We build bottling halls for breweries, and need a high-level sweep-off depalletiser that feeds new glass bottles to the line. We expect to sell six a year, as a middle-priced machine.

1. Output: 28,000 bottles an hour. The bottle holds 0.33 l, and is 61 mm across and 233 mm high.
2. Load: Euro pallets, 1200 x 800 x 144 mm, with seven layers of 285 bottles. A layer weighs 60 kg and stands on a loose plastic pad, 1200 x 800 x 3 mm. A cardboard cap, 185 mm deep, covers the top.
3. Ratings: 1000 kg on the pallet lift, 100 kg swept at a time, 3 kg for pad and cap handling.
4. The line's conveyor takes standing bottles at 2450 mm over the floor. They may step down onto it by up to 5 mm, never up.
5. A fork-lift truck brings the pallets. Two full ones must be able to wait.
6. Empty pallets leave in stacks of at least six. Pads and caps are collected on a Euro pallet on the floor beside the machine.
7. Room: 8.6 m along the pallet flow, 6.5 m across, 4.2 m high. The control cabinet stands elsewhere.
8. Supply: 400 V three-phase, 7 kW, and air at 6 bar. The hall is damp: IP54.
9. Nothing may fall when power or air fails. Fitters must be able to work under the raised, empty lift.
10. The machine guards the ways in and out for pallets. Our site fence closes the rest.
11. One person, 2000 N, must be able to stand beside the bottle outlet and right fallen bottles, behind railings 1100 mm high to EN ISO 14122-3.

---

**What a layer may cost in time**

1. 28,000 / 285 is 98 layers an hour, or 36.6 s a layer and 256 s a pallet. A full pallet weighs about 460 kg, so the 1000 kg rating sizes the lift.

2. The pallet rises, and the sweep stays at one height. The alternative is a sweep head that goes down to each layer and carries it up. Its rise averages 1222 mm; there and back at 0.208 m/s takes 11.8 s. With 24 s of other strokes that fills the 36 s, and leaves nothing for changing pallets. A rising pallet steps only 236 mm a layer, in 1.1 s.

3. The line's conveyor fixes the heights. Rollers at 380 mm, a 1930 mm stroke, the pallet and a pad put the bottles at 2457 mm. The table lies at 2453 mm, so every step is downward.

**Lifting a tonne without a mast**

4. A mast on one side would carry 9810 N x 0.61 m = 6.0 kN m. On bearings 280 mm apart that is a 21 kN couple. I hang the carriage by its four corners instead, from 16B-1 chains, and let eight combined bearings in four channel tracks only guide it.

5. One 55 mm shaft on the near side drives all four chains. Two cross over the top to the far corners, and a snub idler wraps each 144 degrees round its sprocket. The carriage is estimated at 250 kg. If two chains carried everything, each would pull 1250 x 9.81 / 2 = 6.1 kN, a tenth of its breaking load.

6. Two counterweights of 99 kg run inside the hollow columns. Balancing the carriage and half the load would take 375 kg in each. At the same section those would be 2.95 m long, and with the stroke they would not fit under the ceiling. The drive therefore lifts (1250 - 198) x 9.81 = 10.3 kN. The 4 kW gearmotor gives 1250 N m / 0.0691 m = 18 kN. On the 49 mm of shaft left under a keyseat, 1250 N m makes 54 MPa, and the drive's peak of 30 kN makes 90 MPa. The sprockets sit at most 0.12 m inside the bearings, so a chain's 6.1 kN puts 0.73 kN m on the shaft, or 63 MPa in bending. Fatigue at the keyseats has still to be worked out.

**Pushing 285 loose bottles off a loose pad**

7. The pusher travels 1200 mm, from 120 mm behind the pallet to 20 mm past the stop plate's far edge, so the last row stands on the belt. At an assumed friction of 0.4, 100 kg needs 392 N. The 100 N m gearmotor gives 2.6 kN on two chains, which keep the carriage square. If the pusher jams at one end, its single 80 x 80 x 4 mm arm sees the drive's peak, 4.7 kN x 590 mm, in torsion, about 60 MPa, and its elbow sees the same moment in bending, about 99 MPa.

8. A stop wall comes down 10 mm ahead of the front row and travels with it, so that bottles can't tip forward. HDPE faces the pusher and the side bars. Apart from the table's belt, the machine's other surfaces that meet glass are smooth stainless steel.

9. The layer drags its pad along with about 60 x 9.81 x 0.4 = 235 N. The pad butts against the edge of a 2 mm stop plate whose top lies 1 mm under the pad's. Two air jaws hold the near edge down. They reach 11 mm in between bottles, and press on a blade that slides in under the pad. For the last pad they press on the pallet's deck.

10. Side bars, and end plates on tilted cylinders, square the layer first. One 400 mm stroke at 20 degrees takes an end plate 137 mm out and 376 mm up, clear of the rising load.

**Pads, caps and empty pallets**

11. Six 50 mm suction cups on a 225 mm air cylinder fetch pads and cap. A traverse of 1340 mm drops them over a pallet on the floor. The raised cap's skirt hangs 25 mm over the sweep level.

12. All four conveyor sections use the same 89 x 3 mm chain-driven rollers. The two infeed sections hold one waiting pallet each.

13. At the exit a fork rises between the rollers and lifts each empty pallet under the stack, where four hinged fingers catch it. Nine pallets weigh 9 x 22 x 9.81 = 1.9 kN; the 100 mm cylinder pushes with 4.7 kN.

**Stopping, air and cables**

14. Spring brakes hold the hoist, sweep and pad traverse. Pilot check valves hold the cylinders, except the three small slides of jaws and blade. Without air the two open jaws can sink 15 mm. Two pins through the near columns catch the empty lift: 1226 N each, at most 40 mm out, on 402 mm³ is 122 MPa. They hold only its near side, so the guide bearings must keep it from tilting: 2453 N x 0.59 m / 0.28 m = 5.2 kN, shared by both ends.

15. Energy chains feed the lift and both carriages. Most other lines run from a junction box and valve terminal on the far side, along the floor or up the columns.

**Making six a year**

- No part earns a mould or die. Frames are laser-cut and folded sheet, sawn tube and channel, welded and painted.
- Columns are folded 5 mm channels, closed by bolted sheets. Open, they give access to counterweights and chains.
- The long driven shafts are bright bar with keyseats in line. The hoist and sweep shafts are two halves in a rigid coupling.
- Pusher, bars, guide walls and table sides are stainless 304.
- Bought: gearmotors, ISO 15552 cylinders, chains, sprockets, bearings, roller heads, belt, sensors and light curtains.

**Assembly and service**

1. Stand the far portal, set in the lift, and close with the near portal.
2. Fit hoist shaft, counterweights, end plates, idlers, chains and drive. Close the columns and add the entry wings.
3. Slide in the upper frame with both carriages, then fit its drives and the pad head.
4. Fit guide walls and centring units. Shims take up welding error.
5. Place table, platform, conveyors and magazine. Add guards, console, cables and hoses.

Jack screws level each lift corner by 20 mm either way and tighten the hoist chains. The hoist shaft lifts out through open slots once its chains, gearmotor and bearings are off. The lift's bearings sit in open slots too.

**Check against the brief**

The model doesn't yet have five changes that are due before release: its pad head lacks the mechanical hold, its exit the sheets over the light curtain, its jaws check valves, its table a transfer plate, and its platform a middle leg.

- Six a year, middle price: the processes need no tooling; not costed.
- Output: met on stroke times. Seven layers at 25 s and about 31 s for the change make 206 s of 256 s. Starting, stopping and settling must be tested.
- Bottle and load: met by layout. The jaws' places suit 61 mm bottles only; another diameter means moving them. The raised cap's skirt passes the open jaws with only 8 mm to spare, so soft caps are to be tested; if they touch, the pad lift needs a longer stroke.
- Ratings: lift and sweep met by the forces above, but for the hoist shaft's open fatigue sum. Cups at half a bar hold about 590 N against 29 N. Grip on cardboard is to be tested.
- Outlet: height met, a 3 mm step down. But the end drum's curve leaves a gap of at least 48 mm before the line's conveyor, and a 61 mm bottle can tip into it. A transfer plate must bridge it.
- Two waiting pallets: met.
- Stacks of six: met. The photocell's beam passes only 1 mm over the sixth pallet, so it calls the truck at the sixth or the seventh.
- Pad collection: to be tested. Pads fall up to 2.5 m, and the open frame won't align them closely. If they stray off the pallet, the frame needs guide sheets.
- Room: met, 7.8 x 5.9 x 3.73 m with the beacon.
- Supply: to be tested. The motors' outputs add up to 4 + 0.75 + 6 x 0.37 = 6.97 kW, so all at full load would draw more than 7 kW. But the hoist needs only 10.3 kN x 0.208 m/s = 2.1 kW. IP54 is to be tested too, above all at the console.
- Power or air failure: missed for the suction cups, which drop their pad or cap when power or air fails, and for the open jaws, which need check valves too. Brakes and check valves hold the lift, the carriages and the large cylinders; leakage is to be tested. Before release the pad head must get a mechanical hold, closed by springs and opened only by air, that keeps pad and cap from falling. Its place has to be worked out, since the end plates stand close against the pad's ends, the last pad lies flat on its pallet, and the cap's deep skirt leaves only 8 mm over the jaws; it also adds weight to the head.
- Work under the lift: the pins carry it at rest, but one alone would see 244 MPa, and the catches stand 10 mm over them. The blow of that fall must be worked out before release, or the lift set down on its pins before anyone goes under. The guide bearings' load, with the lift held on its near side, is to be tested.
- Guarding: missed at the exit; the rest is to be tested. There are light curtains at both ends, each 1500 mm high. The entry's stands 0.63 m from the lift and ends at 570 + 1500 = 2070 mm; over one that ended at 1190 mm, an arm could reach the moving lift. From a shoulder at 1600 mm, an 800 mm arm reaches √(800² - 470²) = 647 mm out at 2070 mm. About 100 mm of that is lost before the beams, so 0.55 m is left. The exit's curtain stands only 0.36 m from the lift and ends at 2055 mm, so that arm can reach the lift over it. Before release fixed sheets must close the exit over its curtain and side guards up to 1600 + 800 = 2400 mm, where the arm's reach ends. Both curtains' distances have to be checked against the lift's stopping time. The stands at the entry are 40 mm square bars, which 100 N at the top bends by 5.5 mm; 25 mm bars would give 36 mm. The photocells' post stops the first full pallet about 150 mm before the curtain. There it covers only the first of two muting photocells, and muting takes both; the pallet has 69 mm to stop in before it reaches the second. The controller allows muting only while the queue rollers run. Gaps under the mesh and round the magazine rely on your fence.
- Platform: strength met, stiffness not. With 2000 N in mid-span the inner 50 mm beam sees 153 MPa, and about 20 more from the deck's weight; S235 yields at 235. It would sag 14 mm without help from the deck plate, where EN ISO 14122-2 allows 2390 / 200 = 12 mm. It needs a middle leg, and is then to be tested. Railings are 1100 mm high on all sides, with nothing to spare; their strength under the side load of EN ISO 14122-3 isn't worked out yet. On the table's side the table's own guide is the top rail, at 2555 mm, so the deck lies at 2555 - 1100 = 1455 mm; over a deck at 1550 mm that rail would stand only 1005 mm high. The belt lies 2453 - 1455 = 998 mm over the deck, so the reach to fallen bottles must be tried.
- End plates: their long rods are soft. 100 N from the bottles bends them by a few tenths of a millimetre.

design.py (build123d, millimetres) builds the pieces and their assembly, and ends with product, the parts list, where each made piece names the folder of its shop programs. Its other words: bodies: what moves as one, the first standing still; joins: how the copies of a body hold; joints: a tree, each at 0 in the pose drawn; stops: copies that meet at the end of a range; couples: gears, screws, belts and cables; cables: drawn only; order: each copy with the way it comes from, and how far; show: about six seconds of the product at work; stands: false if it is held, hung or bolted down; mounted: what a wall, door or bench holds; beside: lies by the product; carries: the load of its use; yearly: how many are made in a year; spec: the ratings, loads, sizes and flows of such a product; drives: what moves each axis; tools: tool points with their payload. Part 1 of 7:

FILE: design.py
"""High-level sweep-off depalletiser for new glass bottles.

X is the pallet flow, Y runs from the pad magazine to the outfeed table, Z is up. The origin lies on
the floor under the middle of the tower."""

import math
from collections import defaultdict, namedtuple
from contextlib import contextmanager
from itertools import groupby

from build123d import *


# ---- Standard parts and stock ----
THREAD_PITCH = {3: 0.5, 4: 0.7, 5: 0.8, 6: 1, 8: 1.25, 10: 1.5, 12: 1.75, 16: 2, 20: 2.5}
CLEAR = {3: 3.4, 4: 4.5, 5: 5.5, 6: 6.6, 8: 9, 10: 11, 12: 13.5, 16: 17.5, 20: 22}  # ISO 273 clearance holes
HEXAGON = {5: (8, 3.5, 4.7), 6: (10, 4, 5.2), 8: (13, 5.3, 6.8), 10: (16, 6.4, 8.4), 12: (18, 7.5, 10.8), 16: (24, 10, 14.8), 20: (30, 12.5, 18)}  # flats, head, nut
LOCK_NUT_H = {16: 19.6, 20: 24}  # ISO 7040
FLANGE_HEAD = {5: (8, 5.4, 11.8, 1), 10: (15, 9.2, 22.3, 1.5), 12: (16, 11.5, 26.6, 1.8)}  # DIN 6921: flats, height, flange, its edge
WASHER_T, CLINCH_HOLE, RING_T, RING_L = 3, 5.4, 1, 26.5  # ISO 7089 M16, self-clinching nut M4, ring terminal M6
KEYS = {25: (8, 7, 4), 30: (8, 7, 4), 55: (16, 10, 6)}  # DIN 6885 by shaft: width, height, depth in the shaft
PLATE = 12  # the frames' plates
BEND = 1.5  # inside bend radius, in thicknesses
Tube = namedtuple("Tube", "w h wall")
TUBE_30, TUBE_40 = Tube(30, 30, 2), Tube(40, 40, 3)
TUBE_50, TUBE_60, TUBE_80 = Tube(50, 50, 3), Tube(60, 60, 4), Tube(80, 80, 4)
FLOOR_PLATE_T = 8
LEAD_CHAMFER, SLEEVE_CHAMFER, WELD_PLAY = 1, 0.5, 0.4
TRACK = Tube(80, 36, 8.5)  # the rolled mast profile in which the combined bearings run, as a plain channel
RUNNER_D, RUNNER_REACH, RUNNER_STUD = 62.5, 46, 39  # combined bearing; from its plate to the back of its track; its stud
BUFFER_D, BUFFER_H = 25, 20
OVERTRAVEL = 25  # of hoist, sweep and pad traverse, from each working end to the buffer
BUFFER_SEAT, BUFFER_Y = RUNNER_D / 2 + OVERTRAVEL + BUFFER_H + 0.25, 22  # from a bearing at its working end, and from the track's back
RAIL_BLOCK_L, RAIL_BLOCK_BOLT = 40, 28  # the blocks that close tracks and rails
JACK_BOLT_L, JACK_OUT, JACK_BLOCK_T = 70, 13, 20  # M10 screws that level the lift and tighten its chains
CARRIER_W, CARRIER_H, CARRIER_R, CARRIER_SLACK = 44, 20, 65, 60  # energy chains
END_LINK_L, END_LINK_T, END_LINK_SCREWS = 40, 3, (-10, 10)
CELL_TAB_L, CELL_TAB_T = 45, 4
ROD_D, ROD_THREAD, BUSH_L, BUSH_BOLTS = 20, (10, 22), 80, 48  # guide rods in flanged bushes

Chain = namedtuple("Chain", "pitch roller inside link width height teeth tooth_w pin")  # ISO 606; link: between the outer plates; width: over the pins
CHAIN_10B = Chain(15.875, 10.16, 9.65, 13.4, 19.6, 14.73, 15, 9.1, 5.1)
CHAIN_16B = Chain(25.4, 15.88, 17, 25.6, 36.1, 21, 17, 16.5, 8.3)
R_10B, R_16B = (c.pitch / 2 / math.sin(math.pi / c.teeth) for c in (CHAIN_10B, CHAIN_16B))
Anchor = namedtuple("Anchor", "w h length end screw screws")  # takes the place of an inner link; end: beyond each pin
HOIST_ANCHOR, CARRIAGE_ANCHOR = Anchor(25.4, 30, 120, 12, 12, (-22, 22)), Anchor(12, 15, 60, 7, 6, (-11, 11))

Barrel = namedtuple("Barrel", "bore side length cap screws thread collar nose rod reach stud stud_pitch stud_l")  # ISO 15552
BORE_40 = Barrel(40, 54, 105, 33, 38, 6, 35, 21, 16, 30, 12, 1.25, 24)
BORE_63 = Barrel(63, 75, 121, 40.5, 56.5, 8, 45, 27, 20, 37, 16, 1.5, 32)
BORE_100 = Barrel(100, 112, 138, 48, 89, 10, 55, 38, 25, 51, 20, 1.5, 40)
Slide = namedtuple("Slide", "bore side thick length cap rod reach")
AIR_SLIDE = Slide(16, 44, 20, 60, 20, 6, 8)  # a flat guided cylinder

Worm = namedtuple("Worm", "offset width flange bolts motor_d motor_l")  # worm gearmotors
WORM_50 = Worm(50, 85, 125, 100, 138, 213)
WORM_63 = Worm(63, 103, 140, 115, 156, 300)
WORM_NECK = 30  # from the output flange to the gear case

Coupling = namedtuple("Coupling", "bore outside length screw key x")  # joins the halves of a shaft that is too long for the mill; x: where they meet
HOIST_COUPLING, SWEEP_COUPLING = Coupling(55, 100, 150, 10, 63, 0), Coupling(30, 53, 83, 6, 25, -125)

Flanged = namedtuple("Flanged", "bore bolts hole thick hub seat ring length")  # flanged bearing units
UCF211 = Flanged(55, 130, 19, 20, 43, 100, 69, 58.4)
UCFL206 = Flanged(30, 117, 16, 14, 31, 62, 39.7, 40.2)

# ---- The load ----
PALLET_L, PALLET_W, PALLET_H = 1200, 800, 144  # EN 13698-1
PAD_T = 3
DECK_UNDER = 122  # from a pallet's foot to the underside of its deck boards
BOTTLE_D, BOTTLE_H = 61, 233
BOTTLE_ROWS, BOTTLES_IN_ROW, LAYERS = 15, 19, 7

# ---- Roller conveyors ----
ROLLER_TOP, ROLLER_D, ROLLER_WALL = 380, 89, 3
ROLLER_Z = ROLLER_TOP - ROLLER_D / 2
ROLLER_TURN = round(math.pi * ROLLER_D)
ROLLER_PITCH = 11 * CHAIN_10B.pitch
ROLLERS, OUTFEED_ROLLERS = 11, 12
ROLLER_FROM, ROLLER_TO = -505, 455  # ends of the tube
CHAIN_ROWS = (478, 503)
AXLE_D, AXLE_PLAY = 20, 1  # an axle is so much shorter than the frame is wide
SIDE_Y, SIDE_Z, SIDE_H, SIDE_FLANGE, SIDE_T = 540, 277, 110, 40, 5
LIFT_SIDE_H = 104  # lower, to pass under the centring bars
SECTION_L, LIFT_L, OUTFEED_L = 1920, 1840, 2095
CONVEYOR_GAP = 930  # from the tower's middle to the floor conveyors
QUEUE_X = -CONVEYOR_GAP - SECTION_L / 2
LOADING_X = QUEUE_X - ROLLERS * ROLLER_PITCH
OUTFEED_X = CONVEYOR_GAP + OUTFEED_L / 2
LOADING_STANDS, QUEUE_STANDS, OUTFEED_STANDS = (-660, 660), (-710, 560), (-710, 710)
LEG_Y, LUG_Z, FOOT_Y = 510, 58, 580
FOOT_H = 110
COVER_T, COVER_SCREW_Z = 2, 365
DRIVE_ROLLER = 4  # the gearmotor's chain runs round this roller and the next
DRIVE_Z = ROLLER_Z - math.sqrt((12 * CHAIN_10B.pitch) ** 2 - (ROLLER_PITCH / 2) ** 2)
MOTOR_PLATE_Y, MOTOR_PLATE_REACH = 440, 135
DRIVE_GUARD_HALF, DRIVE_GUARD_Z, DRIVE_GUARD_SCREWS, DRIVE_GUARD_SCREW_Z = 130, 105, (-55, 55), 300
GUIDE_Y, GUIDE_W, GUIDE_Z, GUIDE_POST = PALLET_W / 2 + 5, 55, ROLLER_TOP + 10, 30  # the pallet guides on the lift
GUIDE_KNEE_X, GUIDE_FLARE, GUIDE_POSTS_X = -560, 10, (-2.5 * ROLLER_PITCH, 2.5 * ROLLER_PITCH)
FUNNEL_X, FUNNEL_STEP = (-1340, -CONVEYOR_GAP - 5), 8  # the funnel ends so far inside the mouth of the lift's guide
FUNNEL_POSTS = [(QUEUE_X + k * ROLLER_PITCH, -SIDE_Y - GUIDE_POST / 2) for k in (3.5, 4.5)]
DECK_EDGE_Z = ROLLER_TOP + (DECK_UNDER + PALLET_H) / 2
END_BAR, END_BAR_Z, END_BAR_BOLTS, EAR_W, EAR_TOP = Tube(60, 40, 3), 455, (-15, 15), 75, 490
BUMPER, BUMPER_LEG, INFEED_BUMPER_LEGS, OUTFEED_BUMPER_LEGS = Tube(160, 65, 8), Tube(100, 60, 5), (-510, 510), (-400, 400)
BUMPER_Z, BUMPER_LEG_Z, SHOE_BOLT_Z, SHOE_BOLTS = SIDE_Z + 20 - BUMPER.w, 15, 70, (-25, 25)
SLOT_TRAVEL = 14  # of the slots that set a bumper's height

# ---- Tower ----
TOWER_H, COLUMN_Z, SEAM_Z = 3390, 50, 2480
COLUMN_IN_X, COLUMN_OUT_X, COLUMN_IN_Y, COLUMN_OUT_Y, COLUMN_T = 720, 935, 610, 890, 5
COLUMN_Y, COLUMN_W = (COLUMN_IN_Y + COLUMN_OUT_Y) / 2, COLUMN_OUT_Y - COLUMN_IN_Y
HEAD_BEAM = Tube(200, 120, 5)
COLUMN_TOP, HEAD_BEAM_Y = TOWER_H - HEAD_BEAM.w, COLUMN_OUT_Y - HEAD_BEAM.h / 2
STRIP_W = 40  # tapped strips behind the covers
STRIP_IN_Y, STRIP_OUT_Y = COLUMN_IN_Y + COLUMN_T + STRIP_W / 2, COLUMN_OUT_Y - COLUMN_T - STRIP_W / 2
NOTCH_X, NOTCH_Z = 822, 230  # for the lower idlers
COLUMN_FEET, COLUMN_FOOT_Y = (765, 880), 840
SOLE_ANCHORS = (COLUMN_IN_X - 65, COLUMN_OUT_X + 40)  # outside the column, where a drill reaches them
BASE_TOP, BASE_BOLTS_Z = 275, (90, 252)
BRACKET_Z, BRACKET_H, BRACKET_T, BRACKET_BOLTS = (745, 1860), 190, 8, (32, 158)
BRACKET_BOLTS_Z = [z + dz for z in BRACKET_Z for dz in BRACKET_BOLTS]
COLUMN_COVER_T = 3
COLUMN_FACE_X = COLUMN_OUT_X + COLUMN_COVER_T
BRACKET_X = COLUMN_FACE_X + BRACKET_T
HEAD_PLATE_Z, HEAD_PLATE_IN_Y = 2970, 415
COVER_JOINT_Z = BRACKET_Z[1] + BRACKET_H / 2  # the face is too long for the laser, so its two sheets meet under a bracket
COVER_SCREWS_Z = (BASE_TOP + 15, HEAD_PLATE_Z - 15)  # hold the sheets while the brackets are off
HEAD_BOLTS_Z, BEAM_BOLTS_Z, BEAM_BOLTS_Y = (3015, 3090, 3165), (3220, 3290, 3360), (STRIP_OUT_Y, 795)
CROSS_TIE, TIE_Z, TIE_L, TIE_BOLTS_Y, TIE_BOLTS_Z = Tube(120, 80, 6), 3122, 1120, (443, 533), (3087, 3157)
GUSSET_Z = 2750
GUSSET_BOLTS_Z = (GUSSET_Z - 85, GUSSET_Z, GUSSET_Z + 85)
BOSS_W, BOSS_T, BOSS_L, BOSS_BOLTS = 60, 15, 140, 90  # tapped bosses, so that no bolt enters a column
SHIM_T = 4  # a pack of 0 to 8 takes up what the welded frames stray
INSIDE_X = COLUMN_IN_X - BOSS_T - SHIM_T
PIN_HOLE, PIN_HOLE_D = (825, 2230), 30  # plugged
SERVICE_PIN_D, SERVICE_PIN_L, CATCH_GAP = 16, 320, 10  # the raised lift's catches stand so far over the pins

# ---- Hoist ----
HOIST_STROKE = 1930
SWEEP_Z = ROLLER_TOP + HOIST_STROKE + PALLET_H + PAD_T
HOIST_Y, HOIST_Z, HOIST_SHAFT_D = -650, 3300, 55
HOIST_SHAFT_FROM, HOIST_SHAFT_TO = -1010, 1225
STRAND_Y = -HOIST_Y - R_16B  # where the chains take the carriage
FAR_IDLER_Y, IDLER_Z = STRAND_Y - R_16B, 138
SNUB_Y, SNUB_Z = -460, 3275  # this idler wraps the cross chain 144 degrees round its sprocket
TAKE_UP_TRAVEL, TAKE_UP_BLOCK = (-35, 5), 80  # of the lower idlers: more than the 25.4 that frees two links
NEAR_CHAIN_X, CROSS_CHAIN_X = 853, 900
HOIST_HUB_L, HOIST_KEY_L, GEAR_KEY_L = 46.5, 90, 140
IDLER_BORE, IDLER_W, PIN_FLANGE_D, PIN_BOLTS = 25, 24, 90, 46
TRACK_X, CORNER_Y, RUNNERS_Z = 775, COLUMN_IN_Y - RUNNER_REACH, (200, 480)
TRACK_SEATS_Z = (RUNNERS_Z[0] - BUFFER_SEAT, RUNNERS_Z[1] + HOIST_STROKE + BUFFER_SEAT)
TRACK_FROM, TRACK_TO = TRACK_SEATS_Z[0] - RAIL_BLOCK_L, TRACK_SEATS_Z[1] + RAIL_BLOCK_L
HOIST_SWITCHES_Z = (RUNNERS_Z[0], RUNNERS_Z[1] + HOIST_STROKE)
FINAL_SWITCHES_Z = (HOIST_SWITCHES_Z[0] - OVERTRAVEL, HOIST_SWITCHES_Z[1] + OVERTRAVEL)  # they see the runner 10 past its working end
LIFT_BEAM, LIFT_BEAM_X = Tube(60, 100, 5), 690
ANCHOR_Z, ANCHOR_GAP = 470, STRAND_Y - CORNER_Y
LEVEL_TRAVEL, LEVEL_BLOCK_L = 20, 80  # each corner of the lift is set so far up or down on its chain
WEIGHT_T, WEIGHT_W, WEIGHT_H, WEIGHT_Z = 90, 180, 780, 305
WEIGHT_X, WEIGHT_BOLTS = COLUMN_IN_X + 8 + WEIGHT_T / 2, [(-25, 65), (25, 65)]
WEIGHT_ANCHOR_Z, SHOE_T, SHOE_PLAY = WEIGHT_Z + 680, 20, 0.8
HOIST_GEAR_X, HOIST_GEAR_W, HOIST_GEAR_BOLTS = 1030, 200, 130
STANDOFFS = [(-800, 3100), (-700, 3100)]
STANDOFF_D, STANDOFF_THREAD = 45, (16, 22)
IDLER_SPACER, IDLER_SLEEVE, SHOE_SLEEVE = (34, IDLER_BORE + 0.5), (30, 16.5), (15, 10.5)  # outside and bore
STOP_PIN_D, STOP_PIN_L, STOP_PIN_NOSE, STOP_PIN_THREAD, STOP_STROKE = 40, 150, 4, 27, 50  # the pallet stop
STOP_X, STOP_SEAT_Z, STOP_SLEEVE = (PALLET_L + STOP_PIN_D) / 2, 195, (52, STOP_PIN_D + 0.3)
STOP_CELL = (PALLET_L / 2 - 10, 55)  # looks up at the end of the pallet's middle runner
LIFT_CARRIER_X, LIFT_CARRIER_Y, LIFT_CARRIER_Z = 690, CORNER_Y + 6 + CARRIER_W / 2, 250  # its moving end with the lift down

# ---- Guide walls and centring ----
WALL_Y, WALL_FROM, WALL_HALF, WALL_T, WALL_BOSS_Y = 568, 600, 620, 2, 715
WALL_TO, UPRIGHT_X, WALL_BEAM_W = BRACKET_Z[1] + BRACKET_H, 315, 50
WALL_SCREWS_Z = (650, 1100, 1550, 2000)
UPRIGHT, WING_POST, WING_X, WING_TOP = Tube(50, 50, 5), Tube(100, 60, 5), -1135, 2470
WING_Y, WING_T, WING_LIP, WING_SCREWS_Z = COLUMN_IN_Y - 40, 3, (20, 14), [700 + 500 * k for k in range(4)]
WING_TO_X, WING_R = -640, 8
WING_NOTCH_Z = GUIDE_Z + PLATE + HOIST_STROKE + OVERTRAVEL + 10  # under this height a wing stops short of the lift, even with the buffers squeezed
SIDE_STROKE, SIDE_RODS, SIDE_ROD_L = 100, 400, 240
BAR_HALF, BAR_H, BAR_AXIS, FACING_T = 590, 105, 14, 20
STOP_PLATE_T, STEP_DOWN, RAMP_ANGLE, RAMP_EDGE = 2, 1, 15, 1.5  # the pad butts on the stop plate's edge, and its top stands so far over the plate
BAR_Y, BAR_TOP = PALLET_W / 2 + 1, SWEEP_Z - STEP_DOWN - STOP_PLATE_T
SIDE_AXIS_Z = BAR_TOP - BAR_H + BAR_AXIS
PAD_CLAMPS_X = (-4.75 * BOTTLE_D, 4.25 * BOTTLE_D)  # each jaw reaches in between two bottles
CLAMP_STROKE, CLAMP_SPARE, CLAMP_SCREWS, CLAMP_SCREW_DROP = 15, 2, (-15, 15), 55  # a jaw meets the pad 2 before the end of its stroke
CLAMP_Y, CLAMP_Z = -BAR_Y - FACING_T - PLATE - AIR_SLIDE.thick / 2, SWEEP_Z - AIR_SLIDE.reach - CLAMP_SPARE
JAW_T, JAW_GRIP, JAW_SCREWS = 4, 11, (-8, 8)
ANVIL_HALF, ANVIL_W, ANVIL_T, ANVIL_PLAY = 320, 30, 4, 0.3  # the blade that slides in under the pad's edge, for the jaws to press on
ANVIL_Z, ANVIL_LEAD, ANVIL_EDGE = SWEEP_Z - PAD_T - ANVIL_T, 30, 1  # its ground edge picks up a pad that hangs 3 low
ANVIL_TAIL_W, ANVIL_TAIL_Y, ANVIL_AXIS_Z = 60, -460, ANVIL_Z - 20
NEAR_BAR_H = BAR_H - BAR_TOP + ANVIL_Z - ANVIL_PLAY
SIDE_SEAT_Y = BAR_Y + FACING_T + PLATE + SIDE_STROKE + BORE_40.reach
FACING_SCREWS_X, STOP_PLATE_HALF, STOP_PLATE_TO = (-530, -200, 200, 530), 630, 660
GUSSET_Y, GUSSET_T, GUSSET_H, END_BEAM_X, END_BEAM_BOLTS = 575, 8, 220, 1220, (-22, 22)
PILLOW_H, PILLOW_BOLTS, PILLOW_Y = 33.3, 95, 224  # UCP204
PIVOT_X, PIVOT_Z, TILT = 1136, GUSSET_Z + TUBE_80.h / 2 + PLATE + PILLOW_H, 20
TRUNNION_D, TRUNNION_L = 20, 58
CRADLE_DROP, CRADLE_HALF, LOCK_DROP = 85, 186, 70  # along the cylinder, from the pivot
END_STROKE, END_RODS, END_ROD_L = 400, 150, 540
YOKE_DROP, YOKE_HALF_W = CRADLE_DROP + BORE_63.reach + END_STROKE, 30
END_PLATE_X, END_PLATE_T, END_PLATE_HALF, END_PLATE_Z, END_ARM_Y = PALLET_L / 2 + 1, 5, 390, (2400, 2520), 90
LAYER_CELL_Y, LAYER_CELL_Z, LAYER_TAB_T = 330, SWEEP_Z + BOTTLE_H - 15, 4
LAYER_CELL_SKEW = 10  # its beam crosses the rows, so that it can't pass between the necks

# ---- Sweep and pad remover ----
SWEEP_STROKE, SWEEP_RAIL_Z, SWEEP_RAIL_FROM, SWEEP_RUNNERS_Y = 1200, 2950, -1000, (-780, 250)
SWEEP_SEATS_Y = (SWEEP_RUNNERS_Y[0] - BUFFER_SEAT, SWEEP_RUNNERS_Y[1] + SWEEP_STROKE + BUFFER_SEAT)
SWEEP_RAIL_TO, RAIL_TOP, RAIL_BOLTS_Z = SWEEP_SEATS_Y[1] + RAIL_BLOCK_L + 3, SWEEP_RAIL_Z + TRACK.w / 2, 3022
SWEEP_SIDE_X = INSIDE_X - RUNNER_REACH
RAIL_BRACKET_Y, RAIL_BRACKET_Z, HOSE_HOLE = 1200, 3145, (990, 3040)
SHAFT_D, SPROCKET_HUB_L, SHAFT_KEY_L, WORM_KEY_L = 30, 30, 25, 70
IDLER_PLATE_IN, IDLER_REACH, SMALL_IDLER_W = 8, 70, 16  # an idler's plate stands so far inside its rail's back
IDLER_SLOT = 38  # an idler's bolt slides in it to tighten the chain
SWEEP_SHAFT_Y, SWEEP_SHAFT_Z, SWEEP_IDLER_Y, SWEEP_GEAR_X, SHAFT_OVERHANG = 455, 3060, -955, 500, 45
SWEEP_CHAIN_X, SWEEP_ANCHOR_Y = INSIDE_X - IDLER_PLATE_IN - IDLER_REACH, -840
ANCHOR_DROP = R_10B + CARRIAGE_ANCHOR.h / 2  # from a shaft to the seat of the anchor on its lower strand
SWEEP_BEAM_Z, SWEEP_BEAMS_Y = 2770, (-740, 610)
PUSHER, PUSHER_Y, PUSHER_Z, PUSHER_FACING_T = Tube(150, 60, 5), -520, 2555, 12
PUSHER_BACK_Y, PUSHER_BOLTS = PUSHER_Y - PUSHER_FACING_T - PUSHER.h - PLATE, [(x, z) for x in (-60, 60) for z in (-42, 42)]
PUSHER_GAP = -PALLET_W / 2 - PUSHER_Y
STOP_WALL_Y, STOP_WALL_Z, STOP_WALL_H, STOP_WALL_T = PUSHER_Y + PALLET_W + 10, 2553, 60, 3  # 10 ahead of the pushed layer; z when it is down; raised, it lets 0.5 l bottles pass
WALL_STROKE, WALL_AXIS_Y, WALL_RODS, LIFT_ROD_L = 200, 535, 250, 370  # the cylinder stays clear of the sweep shaft with the home buffers squeezed
WALL_SEAT_Z = STOP_WALL_Z + STOP_WALL_T + WALL_STROKE + BORE_40.reach
PAD_STROKE, PAD_RAIL_X, PAD_RAIL_Z, PAD_RUNNERS_Y = 1340, 430, 2900, (10, 140)
PAD_SEATS_Y = (PAD_RUNNERS_Y[0] - PAD_STROKE - BUFFER_SEAT, PAD_RUNNERS_Y[1] + BUFFER_SEAT)
PAD_RAIL_FROM, PAD_RAIL_TO = PAD_SEATS_Y[0] - RAIL_BLOCK_L - 3, PAD_SEATS_Y[1] + RAIL_BLOCK_L + 3
PAD_BEAM_X, PAD_BEAM_Z, PAD_IDLER_Y = PAD_RAIL_X + PLATE, (2825, 2950), -1480
PAD_BEAM_TIP, PAD_BEAM_TAPER, PAD_BEAM_R = PAD_IDLER_Y - 50, (150, 35), 30
PAD_SIDE_X, PAD_CHAIN_X, PAD_ANCHOR_Y = PAD_RAIL_X - RUNNER_REACH, PAD_RAIL_X - 78, 100
HOOD_W, HOOD_H, HOOD_HALF, HOOD_T, HOOD_SCREWS = 132, 95, 195, 2, (-140, 140)
PAD_SHAFT_Y, PAD_GEAR_X, STUB_Y = 280, 100, -930
BRIDGE_Y, BRIDGE_TOP = 360, 3175
PAD_DECK_Z, PAD_DECK_HALF, PAD_RODS, EJECTOR_X, EJECTOR_SCREWS = 2780, 60, 200, 110, (-30, 30)
PAD_LIFT = 225  # it takes the cap too: the skirt then hangs 25 over the sweep level, clear of bottles, bar and jaws
PAD_HEAD_Z, CUP_X, CUP_Y, INNER_CUP_X, CUP_ARM = PAD_DECK_Z - BORE_63.reach, 390, 300, 250, 25
CUP_PRESS = 15  # the bellows are pressed in so far at the end of the stroke
CUP_H, BELLOWS_H = PAD_HEAD_Z - PLATE - SWEEP_Z - PAD_LIFT + CUP_PRESS, 45
CUP_PORT = (24, 0, (BELLOWS_H - CUP_H) / 2)
TERMINAL_BOX_X, TERMINAL_BOX_BOLTS = 524, (-66, 66)
TROUGH, TROUGH_L, TROUGH_START, CARRIER_ARM_T = Tube(56, 25, 3), 760, 40, 4  # an energy chain's lower run lies in it
Carrier = namedtuple("Carrier", "end x rail_x rail_top arm_x arm_z home stroke posts")  # end: of the tower; posts: from the fixed end
SWEEP_CARRIER = Carrier(1, INSIDE_X - PLATE - 1 - TROUGH.w / 2, INSIDE_X, RAIL_TOP, 594, SWEEP_BEAM_Z + TUBE_80.h / 2, SWEEP_BEAMS_Y[1], SWEEP_STROKE, (50, 320))
PAD_CARRIER = Carrier(-1, PAD_RAIL_X - TRACK.h + TROUGH.w / 2, PAD_RAIL_X, PAD_RAIL_Z + TRACK.w / 2, 295, PAD_DECK_Z, -PAD_STROKE, PAD_STROKE, (50, 620))

# ---- Outfeed table and platform ----
TABLE_Z, BELT_T, BELT_HALF = BAR_TOP - 1, 3, 620
BED_Z, BED_T, BED_BAR = TABLE_Z - BELT_T, 3, 20
NOSE_Y, NOSE_D, DRUM_Y, DRUM_STUB_X = 650, 50, 3700, 520
STUB_D, STUB_SHOULDER_X, STUB_FILLET = 45, BELT_HALF + 12, 3  # a drum's stub is so thick where it is welded, and steps down outside the seam
NOSE_WALL, NOSE_BUSH_L, NOSE_BUSH_OUT = 5, 30, 12  # a bush stands out of the tube, so that its seam on the shaft lies close to the bearing
NOSE_BUSH = (NOSE_D - 2 * NOSE_WALL - WELD_PLAY, SHAFT_D + 0.2)  # outside and bore
NOSE_Z, DRUM_Z = BED_Z - NOSE_D / 2, BED_Z - ROLLER_D / 2
TABLE_SIDE, TABLE_SIDE_X, TABLE_SIDE_Z, TABLE_FROM, TABLE_TO = Tube(160, 30, 4), 640, 2400, 570, DRUM_Y - 80
BED_FROM = NOSE_Y + 40
BED_JOINT_Y = (BED_FROM + TABLE_TO) / 2  # the bed's two sheets meet on the middle bar
TABLE_WEB_X, BED_BARS_Y = TABLE_SIDE_X + TABLE_SIDE.wall, [BED_JOINT_Y + 430 * k for k in range(-3, 4)]
DRUM_SEAT_X, DRUM_PLATE_FROM, DRUM_PLATE_BOLTS_Y, TAKE_UP = TABLE_WEB_X + PLATE, DRUM_Y - 230, (DRUM_Y - 188, DRUM_Y - 108), 24
JACK_X, JACK_LUG_Y, JACK_L = TABLE_WEB_X + 10, DRUM_PLATE_FROM - 52, 60  # the screws that stretch the belt and make it run true
TABLE_LEGS_Y, TABLE_BOLT_X, TABLE_TIE_Z = (1150, 3300), 658, (500, 1950)  # the upper tie is the platform's knee rail
TABLE_LEG_TOP = TABLE_SIDE_Z - TABLE_SIDE.w / 2 - TUBE_60.h
TABLE_GUIDE, TABLE_GUIDE_X, TABLE_GUIDE_Z = Tube(20, 40, 2), 620, 2535
TABLE_GUIDE_Y = (420, DRUM_Y + 100)  # from the pallet's edge to the line's conveyor
TABLE_GUIDE_POST_H, TABLE_GUIDE_POSTS_Y = 85, [890 + 450 * k for k in range(7)]
TABLE_CELL_Y = 1840  #, just past the stop wall's furthest place
DECK_Z, DECK_T, DECK_X, DECK_Y = 1455, 5, (-1440, -720), (935, 3375)  # 1100 under the top of the table's guide, which is the top rail on that side
GATE_POSTS_Y, RAIL_POSTS_Y, RAILING_Z, KNEE_RAIL_Z = (960, 1520), (2400, 3350), 2555, 2025
LADDER_X, RUNGS, END_POST_X = -1680, 6, -1330
TOE_H, TOE_T = 100, 4
TOE_ENDS_Y = (GATE_POSTS_Y[0] + TUBE_30.w / 2, DECK_Y[1] - TUBE_30.w)
GATE_GAP = (GATE_POSTS_Y[0] + TUBE_80.w / 2, GATE_POSTS_Y[1] - TUBE_80.w / 2)
GATE_X, HINGE_REACH, GATE_HINGES_Z, GATE_SWITCH_Z = DECK_X[0] - 20, 30, (2135, 2425), 2285
GATE_Y = (GATE_GAP[0] + 2 * HINGE_REACH, GATE_GAP[1] - 10)

# ---- Pallet magazine; x from the middle of the outfeed conveyor ----
STACK_Z, STACK_PALLETS = 535, 8
MAGAZINE_Y, MAGAZINE_STROKE, MAGAZINE_HALF, BLADE_X = 785, 200, 640, 530
BLADE_TOP, FORK_RUNNERS_Z, MAGAZINE_TRACK_L, FORK_BEAM_T = ROLLER_TOP - 10, (130, 400), 600, 30
FORK_BEAM_Z = BUMPER.h + BORE_100.length + MAGAZINE_STROKE + BORE_100.reach
FINGER_POST_X, FINGER_POST_Y, FINGER_FOOT_BOLTS = 600, 635, (-48, 48)
FINGER_RAIL_Y, FINGER_RAIL_TOP, FINGER_X, FINGER_SWING = 465, STACK_Z - 8, 300, 25
FINGER_PIVOT, FINGER_GRIP = 25, 25  # above the rail, and in under the pallet's deck
SHOULDER_L, SHOULDER_THREAD_L = 12, 16  # ISO 7379
FINGER_SPOT_D, FINGER_HUB_T = 20, SHOULDER_L - 0.5  # a finger is spot-faced, so that it swings freely under its screw's head
STACK_CELL_Z = 440  #; a pallet stands under the stack when its first block covers one and its last has left the other

# ---- Guards and controls ----
PAD_FRAME_X, PAD_POST_Y, PAD_OUTER_Y, PAD_FRAME_Z, HANGING_BARS_X = (-900, 680), -1510, -1995, (1035, 2625), (-520, 300)
PAD_FRAME_RAIL_L, PAD_BOSS_X, PAD_TAB_T = 1685, 790, 5
GUARD_TUBE = Tube(20, 40, 2)
GUARD_HALF, GUARD_Z, GUARD_DIVIDER_X, MESH_PITCH, MESH_WIRE = 715, (330, 2385), -315, 40, 3
TAB_X, TABS_Z, TAB_T = 750, (565, 2165), 3
STOP_STATION, STOP_STATION_BOLTS = (889, 1233), (-46, 46)
BEACON_X, BEACON_Y, BEACON_BOLTS = -875, -815, (-36, 36)
CONSOLE_W, CONSOLE_L, CONSOLE_H, CONSOLE_T, CONSOLE_LIP = 460, 490, 190, 2, 24
CONSOLE_AT, CONSOLE_SLOPE, CONSOLE_TURN = (-2126, -1220, 1056), 35, -8  # the middle of the lid
CONSOLE_POST, CONSOLE_BOLTS, LID_SCREWS_X = (-80, -80), 110, (-150, 150)
PANEL_AT, PANEL_W, PANEL_H, BUTTON_HOLE = (80, 125), 205, 157, 22.5
BUTTONS = [(-125 + 70 * k, -137) for k in range(5)]
LAMPS, LOCK_AT = [(-125, 78), (-60, 78)], (-190, 157)
SENSOR_POST, SENSOR_POST_H, PHOTOCELL_Z, PHOTOCELL_BOLTS = (-1770, -640), 1490, 1400, (-12, 12)  # stops a pallet before the second muting photocell
MAGAZINE_SENSOR = (OUTFEED_X + 250, 960)
CURTAIN, CURTAIN_Z, CURTAIN_BOLTS_Z, CURTAIN_BAR = (-1548, -686), (570, 2070), (720, 1920), 40
MUTING_X, MUTING_Y, MUTING_T = (-270, -120, 120, 270), 28, 5
EXIT_GUARD_L, EXIT_GUARD_T, EXIT_GUARD_Z = 375, 3, (545, 2065)  # from the exit's columns to the pallet stack
EXIT_CURTAIN_X, EXIT_CURTAIN_H, EXIT_CURTAIN_BOLTS = EXIT_GUARD_L - 45, 1500, (-600, 600)  # an empty pallet passes under it
CURTAIN_SLOT = 10  # the curtain's screws sit in slots, so that the pitch of its threads may stray
PIN_HOLDER_AT, PIN_HOLDER_T, PIN_HOLDER_HOLES = (1130, 1300), 4, [(-28, 30), (28, 30)]
SERVICE_W, SERVICE_T, SERVICE_LAP, EARTH_Z = 1200, 3, 40, 1820  # so wide where it laps onto a wall beam
SERVICE_Y, SERVICE_Z = WALL_Y + UPRIGHT.h + WALL_BEAM_W, (BRACKET_Z[0] + BRACKET_H, BRACKET_Z[1])
REAR_GAP, REAR_Z, REAR_LIP = 6, (30, TABLE_SIDE_Z - TABLE_SIDE.w / 2 - 8), 40  # the service plate and two guards close the far side, from column to column
REAR_HALF, REAR_NOTCH = COLUMN_IN_X - REAR_GAP, (640, 65)  # the hoses on the floor pass under the lower guard's corners
REAR_BOSS_X, REAR_BOSSES_Z, REAR_SLOT = COLUMN_IN_X - BOSS_W / 2, (145, 655), CLEAR[12] + 2 * SHIM_T
SERVICE_UNITS = {"Junction box": ((0, 1640), 260, 160), "Valve terminal": ((80, 1330), 220, 70), "Air unit": ((-230, 1200), 60, 40)}  # place and bolts
EXHAUST_COILS, EXHAUST_COIL_TOP = (92, 118), 70  # one for each channel of the stop circuit
VALVES_X, MULTIPOLE_X = [21 * k - 117 for k in range(11)], (111, 143)  # along the valve terminal

# ---- Cable ways ----
MOTOR_CABLE, HOIST_CABLE, CONSOLE_CABLE, EARTH_WIRE, LEAD, HOSE, CONDUIT = 10, 14, 11, 4.5, 5, 8, 21  # diameters
CABLE_PITCH, FLOOR_LANE_Z = 14, 20
RISER_X, BACK_LANE_Y = 560, 912  # beside the junction box, and behind the far columns
LIFT_LANES_AT, LIFT_LANE_STEP, LIFT_LANES_SLOT = (480, LIFT_CARRIER_Z + HOIST_STROKE / 2 + 130), 10, (80, 20)  # the lift's five lines pass the service plate in a slanted row, clear of their energy chain's moving run
END_LANE_X, TOP_LANE_Z = 970, 3205  # outside the tower's ends, and over the cross ties
CONSOLE_LOOP = [(-1900, -980), (-1840, -1180), (-1700, -1330), (-1540, -1250), (-1480, -1050), (-1360, -850), (-1240, -700)]

# ---- Where the pallets stand ----
FULL_PALLETS, PAD_PALLET, PAD_BUNDLE_H, PAD_BUNDLES = [(-3810, -90), (-2302, -90)], (0, -PAD_STROKE), 26, 6
SPARE_PAD_X, SPARE_PAD_LEAN = -130, 3
TABLE_BOTTLES_Y, TABLE_ROWS, CAP_H = 2720, 34, 185

X, Y, Z = Vector(1, 0, 0), Vector(0, 1, 0), Vector(0, 0, 1)
ON = (Align.CENTER, Align.CENTER, Align.MIN)
BOTH = (-1, 1)


# ======================================== Features ========================================


def at(x, y, z, up=Z, along=None):
    """A place: the piece's z points up, and its x along."""
    return Plane((x, y, z), x_dir=along or (Y * up.X if abs(up.X) > 0.999 else X), z_dir=up).location


def grid(xs, ys):
    return [(x, y) for x in xs for y in ys]


def square(side, x=0, y=0):
    return grid((x - side / 2, x + side / 2), (y - side / 2, y + side / 2))


def holes(d, points, face=Location(), depth=None):
    """Round holes at points of a face. A hole of a thread's own diameter is tapped."""
    with Locations(*[face * Pos(*p) for p in points]):
        Hole(d / 2, depth)


def blind_taps(d, depth, points, face=Location(), pitch=None):
    """Tapped blind holes, drilled three pitches deeper than the thread."""
    pitch = pitch or THREAD_PITCH[d]
    core, deep = (d - pitch) / 2, depth + 3 * pitch
    tool = turned((0, 0), (d / 2, 0), (d / 2, -depth), (core, -depth), (core, -deep), (0, -deep - 0.6 * core))
    with Locations(*[face * Pos(*p) for p in points]):
        add(tool, mode=Mode.SUBTRACT)


def keyseat(d, middle, length):
    """A DIN 6885 keyseat on the +x side of a shaft that lies along z."""
    width, _, depth = KEYS[d]
    with BuildSketch(Plane((d / 2 - depth, 0, middle), x_dir=Z, z_dir=X)) as seat:
        SlotOverall(length, width)
    extrude(seat.sketch, amount=depth, mode=Mode.SUBTRACT)


def long_shaft(d, start, end, seats=()):
    """One length of bright bar h9 along z, with its keyseats in line."""
    # It is too long for the lathe, so its ends are only deburred
    with BuildPart() as shaft:
        disc(d, start, end)
        for middle, length in seats:
            keyseat(d, middle, length)
    return shaft.part


def round_pipe(outside, bore, start, end):
    with BuildPart() as pipe:
        disc(outside, start, end)
        Hole(bore / 2)
    return pipe.part


def keyed_bore(d, length=600):
    """A bore along z with its DIN 6885 keyway on the +x side."""
    width, height, depth = KEYS[d]
    Cylinder(d / 2, length, mode=Mode.SUBTRACT)
    Box(d / 2 + height - depth + 0.3, width, length, align=(Align.MIN, Align.CENTER, Align.CENTER), mode=Mode.SUBTRACT)


def disc(d, z0, z1, mode=Mode.ADD, x=0, y=0):
    with Locations((x, y, min(z0, z1))):
        Cylinder(d / 2, abs(z1 - z0), align=ON, mode=mode)


def block(x0, x1, y0, y1, z0, z1, mode=Mode.ADD):
    with Locations(((x0 + x1) / 2, (y0 + y1) / 2, (z0 + z1) / 2)):
        Box(abs(x1 - x0), abs(y1 - y0), abs(z1 - z0), mode=mode)


def turned(*profile):
    """A body of revolution about z, from (radius, z) corners."""
    with BuildPart() as body:
        with BuildSketch(Plane.XZ):
            with BuildLine():
                Polyline(*profile, close=True)
            make_face()
        revolve(axis=Axis.Z)
    return body.part


def outline(*corners, r=5):
    """A plate's outline with rounded corners."""
    with BuildSketch() as sketch:
        with BuildLine():
            Polyline(*corners, close=True)
        make_face()
        if r:
            fillet(sketch.vertices(), r)
    return sketch.sketch


def rectangle(x0, x1, y0, y1, r=5):
    return outline((x0, y0), (x1, y0), (x1, y1), (x0, y1), r=r)


def folded(t, *corners):
    """The section of a folded sheet. The corners follow one face, and the metal lies to their left."""
    points = [Vector(*c) for c in corners]
    ways = [(b - a).normalized() for a, b in zip(points, points[1:])]
    lefts = [Z.cross(w) for w in (ways[0], *ways, ways[-1])]
    backs = [p + (a + b) * (t / (1 + a.dot(b))) for p, a, b in zip(points, lefts, lefts[1:])]
    with BuildSketch() as section:
        with BuildLine():
            Polyline(*points, *backs[::-1], close=True)
        make_face()
        for p, q, before, after in zip(points[1:], backs[1:], ways, ways[1:]):
            outer, inner = (p, q) if before.cross(after).Z > 0 else (q, p)
            fillet(section.vertices().sort_by_distance(outer)[0], (BEND + 1) * t)
            fillet(section.vertices().sort_by_distance(inner)[0], BEND * t)
    return section.sketch


def tube_section(size):
    with BuildSketch() as section:
        RectangleRounded(size.w, size.h, 1.5 * size.wall)
        RectangleRounded(size.w - 2 * size.wall, size.h - 2 * size.wall, 0.5 * size.wall, mode=Mode.SUBTRACT)
    return section.sketch


def channel_section(size):
    """A channel with its back on y = 0, open toward +y."""
    with BuildSketch() as section:
        Rectangle(size.w, size.h, align=(Align.CENTER, Align.MIN))
        with Locations((0, size.wall)):
            Rectangle(size.w - 2 * size.wall, size.h, align=(Align.CENTER, Align.MIN), mode=Mode.SUBTRACT)
    return section.sketch


def rise(sketch, length, start=0, mode=Mode.ADD):
    """Extrudes a sketch along +z."""
    extrude(Pos(0, 0, start) * sketch, amount=length, dir=Z, mode=mode)


def cut_tube(size, length):
    """A plain length of rectangular tube along z."""
    with BuildPart() as tube:
        rise(tube_section(size), length)
    return tube.part


def wall(y):
    """The face at y of a section that lies along z; points on it are (x, z)."""
    return at(0, y, 0, up=-Y)


def flank(x):
    """The face at x of a section that lies along z; points on it are (y, z)."""
    return at(x, 0, 0, up=X)


def countersunk(d, points, face):
    """Holes for ISO 10642 screws."""
    with Locations(*[face * Pos(*p) for p in points]):
        CounterSinkHole(CLEAR[d] / 2, 1.15 * d, counter_sink_angle=90)


def slot(x, y, length, width, turn=0, face=Location()):
    with BuildSketch() as opening:
        with Locations((x, y)):
            SlotOverall(length, width, rotation=turn)
    extrude(face * opening.sketch, amount=2 * PLATE, both=True, mode=Mode.SUBTRACT)


def window(*corners, r=20):
    rise(outline(*corners, r=r), 60, -20, Mode.SUBTRACT)


def cylinder_seat(size, rods=0, face=Location()):
    """The holes for an ISO 15552 cylinder's front face, and for a guide bush at each side of it."""
    holes(size.collar + 1, [(0, 0)], face)
    holes(CLEAR[size.thread], square(size.screws), face)
    if rods:
        holes(ROD_D + 2, [(-rods, 0), (rods, 0)], face)
        holes(6, [(s * rods + t * BUSH_BOLTS / 2, 0) for s in BOTH for t in BOTH], face)


def rod_seat(size, rods, face=Location()):
    """The holes for the piston rod's stud and the bolts of two guide rods."""
    holes(size.stud + 0.5, [(0, 0)], face)
    holes(CLEAR[10], [(-rods, 0), (rods, 0)], face)


def worm_bolts(size, x=0, y=0):
    return square(round(size.bolts / math.sqrt(2), 1), x, y)


def oval_bolts(x=0, y=0):
    return [(x - UCFL206.bolts / 2, y), (x + UCFL206.bolts / 2, y)]


# ======================================== Standard parts ========================================


def hexagon(flats, z0, height):
    with BuildSketch() as head:
        RegularPolygon(flats / 2, 6, major_radius=False)
    rise(head.sketch, height, z0)


def make_bolt(d, length):
    """ISO 4017."""
    flats, head, _ = HEXAGON[d]
    with BuildPart() as bolt:
        hexagon(flats, 0, head)
        disc(d, 0, -length)
    return bolt.part


def make_flange_bolt(d, length):
    """DIN 6921, for slots and cored holes."""
    flats, head, flange, edge = FLANGE_HEAD[d]
    with BuildPart() as bolt:
        add(turned((0, -length), (d / 2, -length), (d / 2, 0), (flange / 2, 0), (flange / 2, edge), (flats / 2 - 1, 2 * edge), (0, 2 * edge)))
        hexagon(flats, 0, head)
    return bolt.part


def make_cap_screw(d, length):
    """ISO 4762."""
    with BuildPart() as screw:
        disc({3: 5.5, 4: 7, 5: 8.5, 6: 10, 8: 13}[d], 0, d)
        disc(d, 0, -length)
        with BuildSketch(Plane.XY.offset(d)):
            RegularPolygon({3: 2.5, 4: 3, 5: 4, 6: 5, 8: 6}[d] / 2, 6, major_radius=False)
        extrude(amount=-0.55 * d, mode=Mode.SUBTRACT)
    return screw.part


def make_countersunk_screw(d, length):
    """ISO 10642."""
    with BuildPart() as screw:
        add(turned((0, 0), (1.12 * d, 0), (d / 2, -0.62 * d), (d / 2, -length), (0, -length)))
        with BuildSketch():
            RegularPolygon(d / 3, 6, major_radius=False)
        extrude(amount=-0.4 * d, mode=Mode.SUBTRACT)
    return screw.part


def make_grub_screw(d, length):
    """ISO 4026."""
    with BuildPart() as screw:
        disc(d, 0, -length)
        with BuildSketch():
            RegularPolygon(d / 4, 6, major_radius=False)
        extrude(amount=-d / 2, mode=Mode.SUBTRACT)
    return screw.part


def make_nut(d, height=None):
    """ISO 4032, or ISO 4035 if it is thin."""
    with BuildPart() as nut:
        hexagon(HEXAGON[d][0], 0, height or HEXAGON[d][2])
        Hole(d / 2)
    return nut.part


def make_nyloc_nut(d):
    """ISO 7040."""
    flats, _, height = HEXAGON[d]
    with BuildPart() as nut:
        hexagon(flats, 0, height)
        add(turned((0, height), (0.47 * flats, height), (0.47 * flats, LOCK_NUT_H[d] - 2), (0.4 * flats, LOCK_NUT_H[d]), (0, LOCK_NUT_H[d])))
        Hole(d / 2)
    return nut.part


def make_washer():
    """ISO 7089, M16."""
    return round_pipe(30, 17, 0, WASHER_T)


def make_clinch_nut():
    """M4; its shank is pressed into the sheet under z = 0."""
    return turned((2, -0.9), (CLINCH_HOLE / 2, -0.9), (CLINCH_HOLE / 2, 0), (3.95, 0), (3.95, 2), (2, 2))


def make_ring_terminal():
    """M6; the wire comes in along x."""
    with BuildPart() as terminal:
        disc(12, 0, RING_T)
        block(0, RING_L / 2 + 1, -2.4, 2.4, 0, RING_T)
        with Locations(at(RING_L / 2, 0, 2.8, up=X)):
            Cylinder(3.35, RING_L / 2, align=ON)
        holes(6.4, [(0, 0)])
    return terminal.part


def make_key(shaft, length):
    """DIN 6885 A, lying as it does in a shaft along z."""
    width, height, depth = KEYS[shaft]
    with BuildPart() as key:
        with BuildSketch(Plane((shaft / 2 - depth, 0, 0), x_dir=Z, z_dir=X)):
            SlotOverall(length, width)
        extrude(amount=height)
    return key.part


def make_foot_stud():
    """DIN 976 threaded rod."""
    with BuildPart() as rod:
        disc(16, 0, -FOOT_H)
    return rod.part


def make_buffer():
    with BuildPart() as buffer:
        disc(BUFFER_D, 0, BUFFER_H)
        fillet(buffer.edges().sort_by(Axis.Z)[-1], 3)
        disc(6, 0, -10)
    return buffer.part


def make_tube_plug(size):
    """Its head lies on z = 0, and its ribs are drawn as they sit in the tube."""
    with BuildPart() as plug:
        rise(rectangle(-size.w / 2, size.w / 2, -size.h / 2, size.h / 2, r=1.5 * size.wall), 4)
        chamfer(plug.edges().group_by(Axis.Z)[-1], 2)
        rise(rectangle(size.wall - size.w / 2, size.w / 2 - size.wall, size.wall - size.h / 2, size.h / 2 - size.wall, r=0.5 * size.wall), 12, -12)
        block(size.wall + 3 - size.w / 2, size.w / 2 - size.wall - 3, size.wall + 3 - size.h / 2, size.h / 2 - size.wall - 3, -12, 0, Mode.SUBTRACT)
    return plug.part


def make_runner_stud():
    """The fixed part of a combined bearing: stud, inner ring and the roller that takes the side thrust, which an eccentric sets to the track."""
    tip = RUNNER_REACH - TRACK.wall - 0.2
    with BuildPart() as stud:
        add(turned((0, -RUNNER_STUD), (10, -RUNNER_STUD), (10, 0), (22, 0), (22, 11.9), (19, 11.9), (19, 32.1), (21, 32.1), (21, 34), (0, 34)))
        with Locations(at(0, 0, tip - 12, up=Y)):
            Cylinder(12, 14)
    return stud.part


def make_runner_ring():
    with BuildPart() as ring:
        disc(RUNNER_D, 12, 32)
        Hole(19.05)
    return ring.part


def teeth(chain):
    """A sprocket's outline; a gap points along +x."""
    r, seat, step = chain.pitch / 2 / math.sin(math.pi / chain.teeth), 0.54 * chain.roller, 360 / chain.teeth
    half = [(r - seat, 0.27 * seat), (r - 0.72 * seat, 0.73 * seat), (r - 0.25 * seat, seat), (r + 0.55 * seat, 1.35 * seat)]
    gap = [(u, -v) for u, v in half[::-1]] + half
    return outline(*[Vector(*p).rotate(Axis.Z, k * step) for k in range(chain.teeth) for p in gap], r=0)

def sprocket(chain, bore, hub, length):
    """A finished-bore sprocket: teeth about z = 0, hub toward +z, a grub screw over the key."""
    with BuildPart() as wheel:
        rise(teeth(chain), chain.tooth_w, -chain.tooth_w / 2)
        disc(hub, 0, length - chain.tooth_w / 2)
        keyed_bore(bore)
        holes(8, [(0, grub_z(chain, length))], flank(hub / 2), (hub - bore) / 2)
    return wheel.part


def grub_z(chain, length):
    return length - chain.tooth_w / 2 - 9


def idler_wheel(chain, ring, width):
    with BuildPart() as wheel:
        rise(teeth(chain), chain.tooth_w, -chain.tooth_w / 2)
        disc(ring + 20, 3 - width / 2, width / 2 - 3)
        Hole(ring / 2 + 0.05)
        disc(ring + 8, -4, 4, Mode.SUBTRACT)  # the balls' track
    return wheel.part


def idler_ring(bore, ring, width):
    with BuildPart() as inner:
        disc(ring, -width / 2, width / 2)
        disc(ring + 7.9, -3.95, 3.95)
        Hole(bore / 2)
    return inner.part


def loop_legs(wheels, r):
    """A loop that runs anticlockwise round wheels of radius r; one given as (x, y, -1) presses on its back. Gives each run's start, way and length, with the next wheel and its wrap."""
    centres, hands = [Vector(*w[:2]) for w in wheels], [w[2] if len(w) > 2 else 1 for w in wheels]
    runs = []
    for a, b, hand, following in zip(centres, centres[1:] + centres[:1], hands, hands[1:] + hands[:1]):
        lean = math.asin(r * (hand - following) / (b - a).length)
        way = (b - a).normalized().rotate(Axis.Z, math.degrees(lean))
        runs.append((a + way.cross(Z) * r * hand, way, (b - a).length * math.cos(lean), b, following))
    headings = [math.atan2(run[1].Y, run[1].X) for run in runs]
    return [(*run, run[4] * (after - before) % math.tau) for run, before, after in zip(runs, headings, headings[1:] + headings[:1])]


def loop_point(legs, r, s):
    """The point at s along a loop, and the way out there."""
    for start, way, run, centre, hand, wrap in legs:
        if s <= run:
            return start + way * s, way.cross(Z)
        if s <= run + wrap * r + 1e-6:
            out = way.cross(Z).rotate(Axis.Z, hand * math.degrees((s - run) / r))
            return centre + out * r * hand, out
        s -= run + wrap * r


def loop_length(wheels, r):
    return sum(run + wrap * r for _, _, run, _, _, wrap in loop_legs(wheels, r))


def anchor_way(size, start, travel):
    """The two ends of the stretch of a chain's line that an anchor passes over."""
    margin = travel.normalized() * (size.length / 2 + 2 * OVERTRAVEL)
    return Vector(*start) - margin, Vector(*start) + travel + margin


def chain_loop(chain, wheels, anchored=()):
    """A roller chain, anticlockwise round its wheels. Where an anchor travels, the chain's two ends are pinned to it by connecting links."""
    r = chain.pitch / 2 / math.sin(math.pi / chain.teeth)
    legs, length = loop_legs(wheels, r), loop_length(wheels, r)
    count = 2 * round(length / chain.pitch)
    path = []
    for k in range(count):
        p, out = loop_point(legs, r, k * length / count)
        near_wheel = any((p - Vector(*w[:2])).length < r + 0.85 * chain.roller for w in wheels)
        bare = not near_wheel and any((p - a).length + (p - b).length < (b - a).length + 0.01 for a, b in anchored)
        path.append((p, out * chain.height * (0.36 if k % 2 else 0.5), bare, k % 2 == 0 and not bare and not near_wheel))

    def plates(face, inner, outer):
        plate = Solid.extrude(face, Z * (outer - inner) / 2)
        return [Pos(0, 0, inner / 2) * plate, Pos(0, 0, -outer / 2) * plate]

    edges = [Wire.make_polygon([p + half * s for p, half, _, _ in path]) for s in (1, -1)]
    solids = plates(Face(edges[0], edges[1:]), chain.link if anchored else chain.inside, chain.width)
    if anchored:
        first = [bare for _, _, bare, _ in path].index(True)
        for stretch in [list(points) for bare, points in groupby(path[first:] + path[:first], lambda point: point[2]) if not bare]:
            rim = [p + half for p, half, _, _ in stretch] + [p - half for p, half, _, _ in stretch[::-1]]
            solids += plates(Face(Wire.make_polygon(rim)), chain.inside, chain.link)
    roller = Solid.extrude(Face(Wire.make_polygon([X.rotate(Axis.Z, 45 * k) * chain.roller / 2 for k in range(8)])), Z * chain.inside)
    return Compound(solids + [Pos(p - Z * chain.inside / 2) * roller for p, _, _, has_roller in path if has_roller])


def flanged_housing(unit, bolts):
    """A cast flange with the insert's outer ring; its back lies on z = 0."""
    with BuildPart() as housing:
        with BuildSketch():
            if len(bolts) == 4:
                RectangleRounded(unit.bolts + 32, unit.bolts + 32, 16)
            else:
                r, ear = unit.seat / 2 + 8, unit.hole
                Circle(r)
                with Locations(*bolts):
                    Circle(ear)
                lean = math.asin((r - ear) / (unit.bolts / 2))
                s, c = math.sin(lean), math.cos(lean)
                top = [(unit.bolts / 2 + ear * s, ear * c), (r * s, r * c), (-r * s, r * c), (-unit.bolts / 2 - ear * s, ear * c)]
                Polygon(*top, *[(-x, -y) for x, y in top], align=None)
        extrude(amount=unit.thick)
        disc(unit.seat + 14, unit.thick, unit.hub)
        disc(unit.seat - 8, unit.hub - 5, unit.hub, Mode.SUBTRACT)  # the seal lies deep
        disc(unit.seat - 8, 0, 6, Mode.SUBTRACT)
        holes(unit.ring + 0.1, [(0, 0)])
        disc(unit.ring + 10, 11, 19, Mode.SUBTRACT)  # the balls' track
        holes(unit.hole, bolts)
        with Locations(at(0, unit.seat / 2 + 5, (unit.thick + unit.hub) / 2, up=Y)):
            Cylinder(3, 10, align=ON)  # grease nipple
    return housing.part


def flanged_ring(unit):
    with BuildPart() as ring:
        disc(unit.ring, 2.5, unit.length)
        disc(unit.ring + 9.9, 11.05, 18.95)
        Hole(unit.bore / 2)
    return ring.part


def motor(d, length, box=1):
    """A finned IEC motor along z from its flange, with fan cowl and terminal box."""
    with BuildPart() as body:
        disc(0.78 * d, 0, 0.12 * length)
        with BuildSketch(Plane.XY.offset(0.1 * length)):
            Circle(0.42 * d)
            with PolarLocations(0.44 * d, 20):
                Rectangle(0.11 * d, 3)
        extrude(amount=0.58 * length)
        add(turned((0, 0.68 * length), (d / 2, 0.68 * length), (d / 2, length - 16), (d / 2 - 16, length), (0, length)))
        block(-45, 45, box * 0.4 * d, box * (d / 2 + 40), 0.14 * length, 0.14 * length + 90)
    return body.part


def worm_case(size):
    """A worm gear case: the output flange lies on z = 0, the worm runs along x at y = offset."""
    r, middle = 1.2 * size.offset, WORM_NECK + size.width / 2
    with BuildPart() as case:
        disc(size.flange, 0, PLATE)
        disc(0.62 * size.flange, PLATE, WORM_NECK)
        rise(rectangle(-r, r, -r, size.offset + 0.7 * size.offset, r=14), size.width, WORM_NECK)
        with Locations(at(r, size.offset, middle, up=X)):
            Cylinder(0.3 * size.motor_d, 20, align=ON)
        holes(44.2, [(0, 0)])
        disc(1.7 * size.offset, middle - 12, middle + 12, Mode.SUBTRACT)  # the worm wheel's room
        holes(8, worm_bolts(size), depth=PLATE)
    return case.part


def worm_motor(size):
    with BuildPart() as unit:
        with Locations(at(1.2 * size.offset + 20, size.offset, WORM_NECK + size.width / 2, up=X, along=Z)):
            add(motor(size.motor_d, size.motor_l))
    return unit.part


def worm_wheel(size, bore=0, shaft=0):
    """The worm wheel with its output: a keyed hollow shaft, or a 25 mm shaft with its key."""
    middle = WORM_NECK + size.width / 2
    with BuildPart() as wheel:
        disc(44, 1, WORM_NECK + size.width)
        disc(1.7 * size.offset - 0.4, middle - 11.9, middle + 11.9)
        if bore:
            keyed_bore(bore)
        else:
            disc(25, 1, -shaft)
            with Locations((0, 0, 17 - shaft)):
                add(make_key(25, 28))
    return wheel.part


def cylinder_body(size, stroke):
    """An ISO 15552 air cylinder: the front face lies on z = 0, the rod points to +z, the ports face +x."""
    length = size.length + stroke
    with BuildPart() as body:
        cap = rectangle(-size.side / 2, size.side / 2, -size.side / 2, size.side / 2, r=0.1 * size.side)
        rise(cap, size.cap, -size.cap)
        rise(cap, size.cap, -length)
        with BuildSketch(Plane.XY.offset(-size.cap)):
            RectangleRounded(size.side - 3, size.side - 3, 0.12 * size.side)
            with PolarLocations(size.side / 2 - 1.5, 4):
                Rectangle(6, 5.2, mode=Mode.SUBTRACT)  # slots for the reed switches
        extrude(amount=2 * size.cap - length)
        disc(size.collar, 0, size.nose)
        disc(size.bore, -size.cap, size.cap - length, Mode.SUBTRACT)
        disc(size.rod + 0.2, -size.cap, size.nose, Mode.SUBTRACT)
        for z in (0, -length):
            holes(size.thread, square(size.screws), Pos(0, 0, z), 16)
        for z in (-size.cap / 2, size.cap / 2 - length):
            with Locations(at(size.side / 2, 0, z, up=X)):
                Cylinder(8, 18, align=ON)  # pilot check valve with flow control and push-in fitting
    return body.part


def cylinder_rod(size, stroke):
    """Piston and rod, drawn fully in."""
    rear = size.cap - size.length - stroke
    with BuildPart() as rod:
        disc(size.bore - 0.2, rear + 0.1, -size.cap - stroke - 0.1)
        disc(size.rod, rear + 0.1, size.reach)
        disc(size.stud, size.reach, size.reach + size.stud_l)
    return rod.part


def make_ball_bush():
    """A long ball bush; the back of its oval flange lies on z = 0."""
    with BuildPart() as bush:
        with BuildSketch():
            SlotOverall(BUSH_BOLTS + 20, 36)
        extrude(amount=8)
        disc(32, 8, BUSH_L)
        holes(ROD_D + 0.06, [(0, 0)])
        holes(CLEAR[6], [(s * BUSH_BOLTS / 2, 0) for s in BOTH])
    return bush.part


def make_plain_bush():
    # Has the ball bush's sizes, and bears the moment of an end centring plate
    return make_ball_bush()


def make_coupling(size):
    """A rigid coupling: two shells, one with a keyway, drawn together by eight screws."""
    screws = grid([s * (size.bore + size.outside - 2) / 4 for s in BOTH], [k * size.length / 8 for k in (-3, -1, 1, 3)])
    with BuildPart() as coupling:
        Cylinder(size.outside / 2, size.length)
        chamfer(coupling.edges().filter_by(GeomType.CIRCLE), LEAD_CHAMFER)
        Box(2, size.outside, size.length, mode=Mode.SUBTRACT)
        with Locations(*[flank(size.screw) * Pos(*p) for p in screws]):
            Cylinder(0.85 * size.screw, size.outside, align=ON, mode=Mode.SUBTRACT)
            Cylinder(0.75 * size.screw, size.screw, align=ON)
            Cylinder(size.screw / 2, 2 * size.screw, align=(Align.CENTER, Align.CENTER, Align.MAX))
        keyed_bore(size.bore)
    return coupling.part


def coupling_seat(size, side):
    """The keyseat in the end of the half shaft on that side of a coupling."""
    return size.x + side * round(size.length / 4), size.key


def make_pillow_block():
    """UCP204, with its shaft along y."""
    with BuildPart() as housing:
        rise(rectangle(-63.5, 63.5, -19, 19, r=10), 14)
        block(-26, 26, -12, 12, 14, PILLOW_H)
        with Locations(at(0, 0, PILLOW_H, up=Y)):
            Cylinder(31, 24)
            Cylinder(14, 33)
        disc(6, PILLOW_H + 29, PILLOW_H + 42)  # grease nipple
        holes(20, [(0, PILLOW_H)], wall(0))
        holes(13, [(s * PILLOW_BOLTS / 2, 0) for s in BOTH])
    return housing.part


def make_proximity_switch():
    """An M12 x 1 barrel, screwed in flush with the inside of a track."""
    with BuildPart() as switch:
        disc(12, 0.5 - TRACK.wall, 34)
        hexagon(17, 0, 4)
        disc(10, 34, 46)
    return switch.part


def make_photocell():
    with BuildPart() as cell:
        rise(rectangle(-16, 16, -24, 24, r=3), 16)
        with Locations(at(0, 0, 8, up=X)):
            Cylinder(6, 33)  # lens
        holes(CLEAR[3], grid([0], PHOTOCELL_BOLTS))
    return cell.part
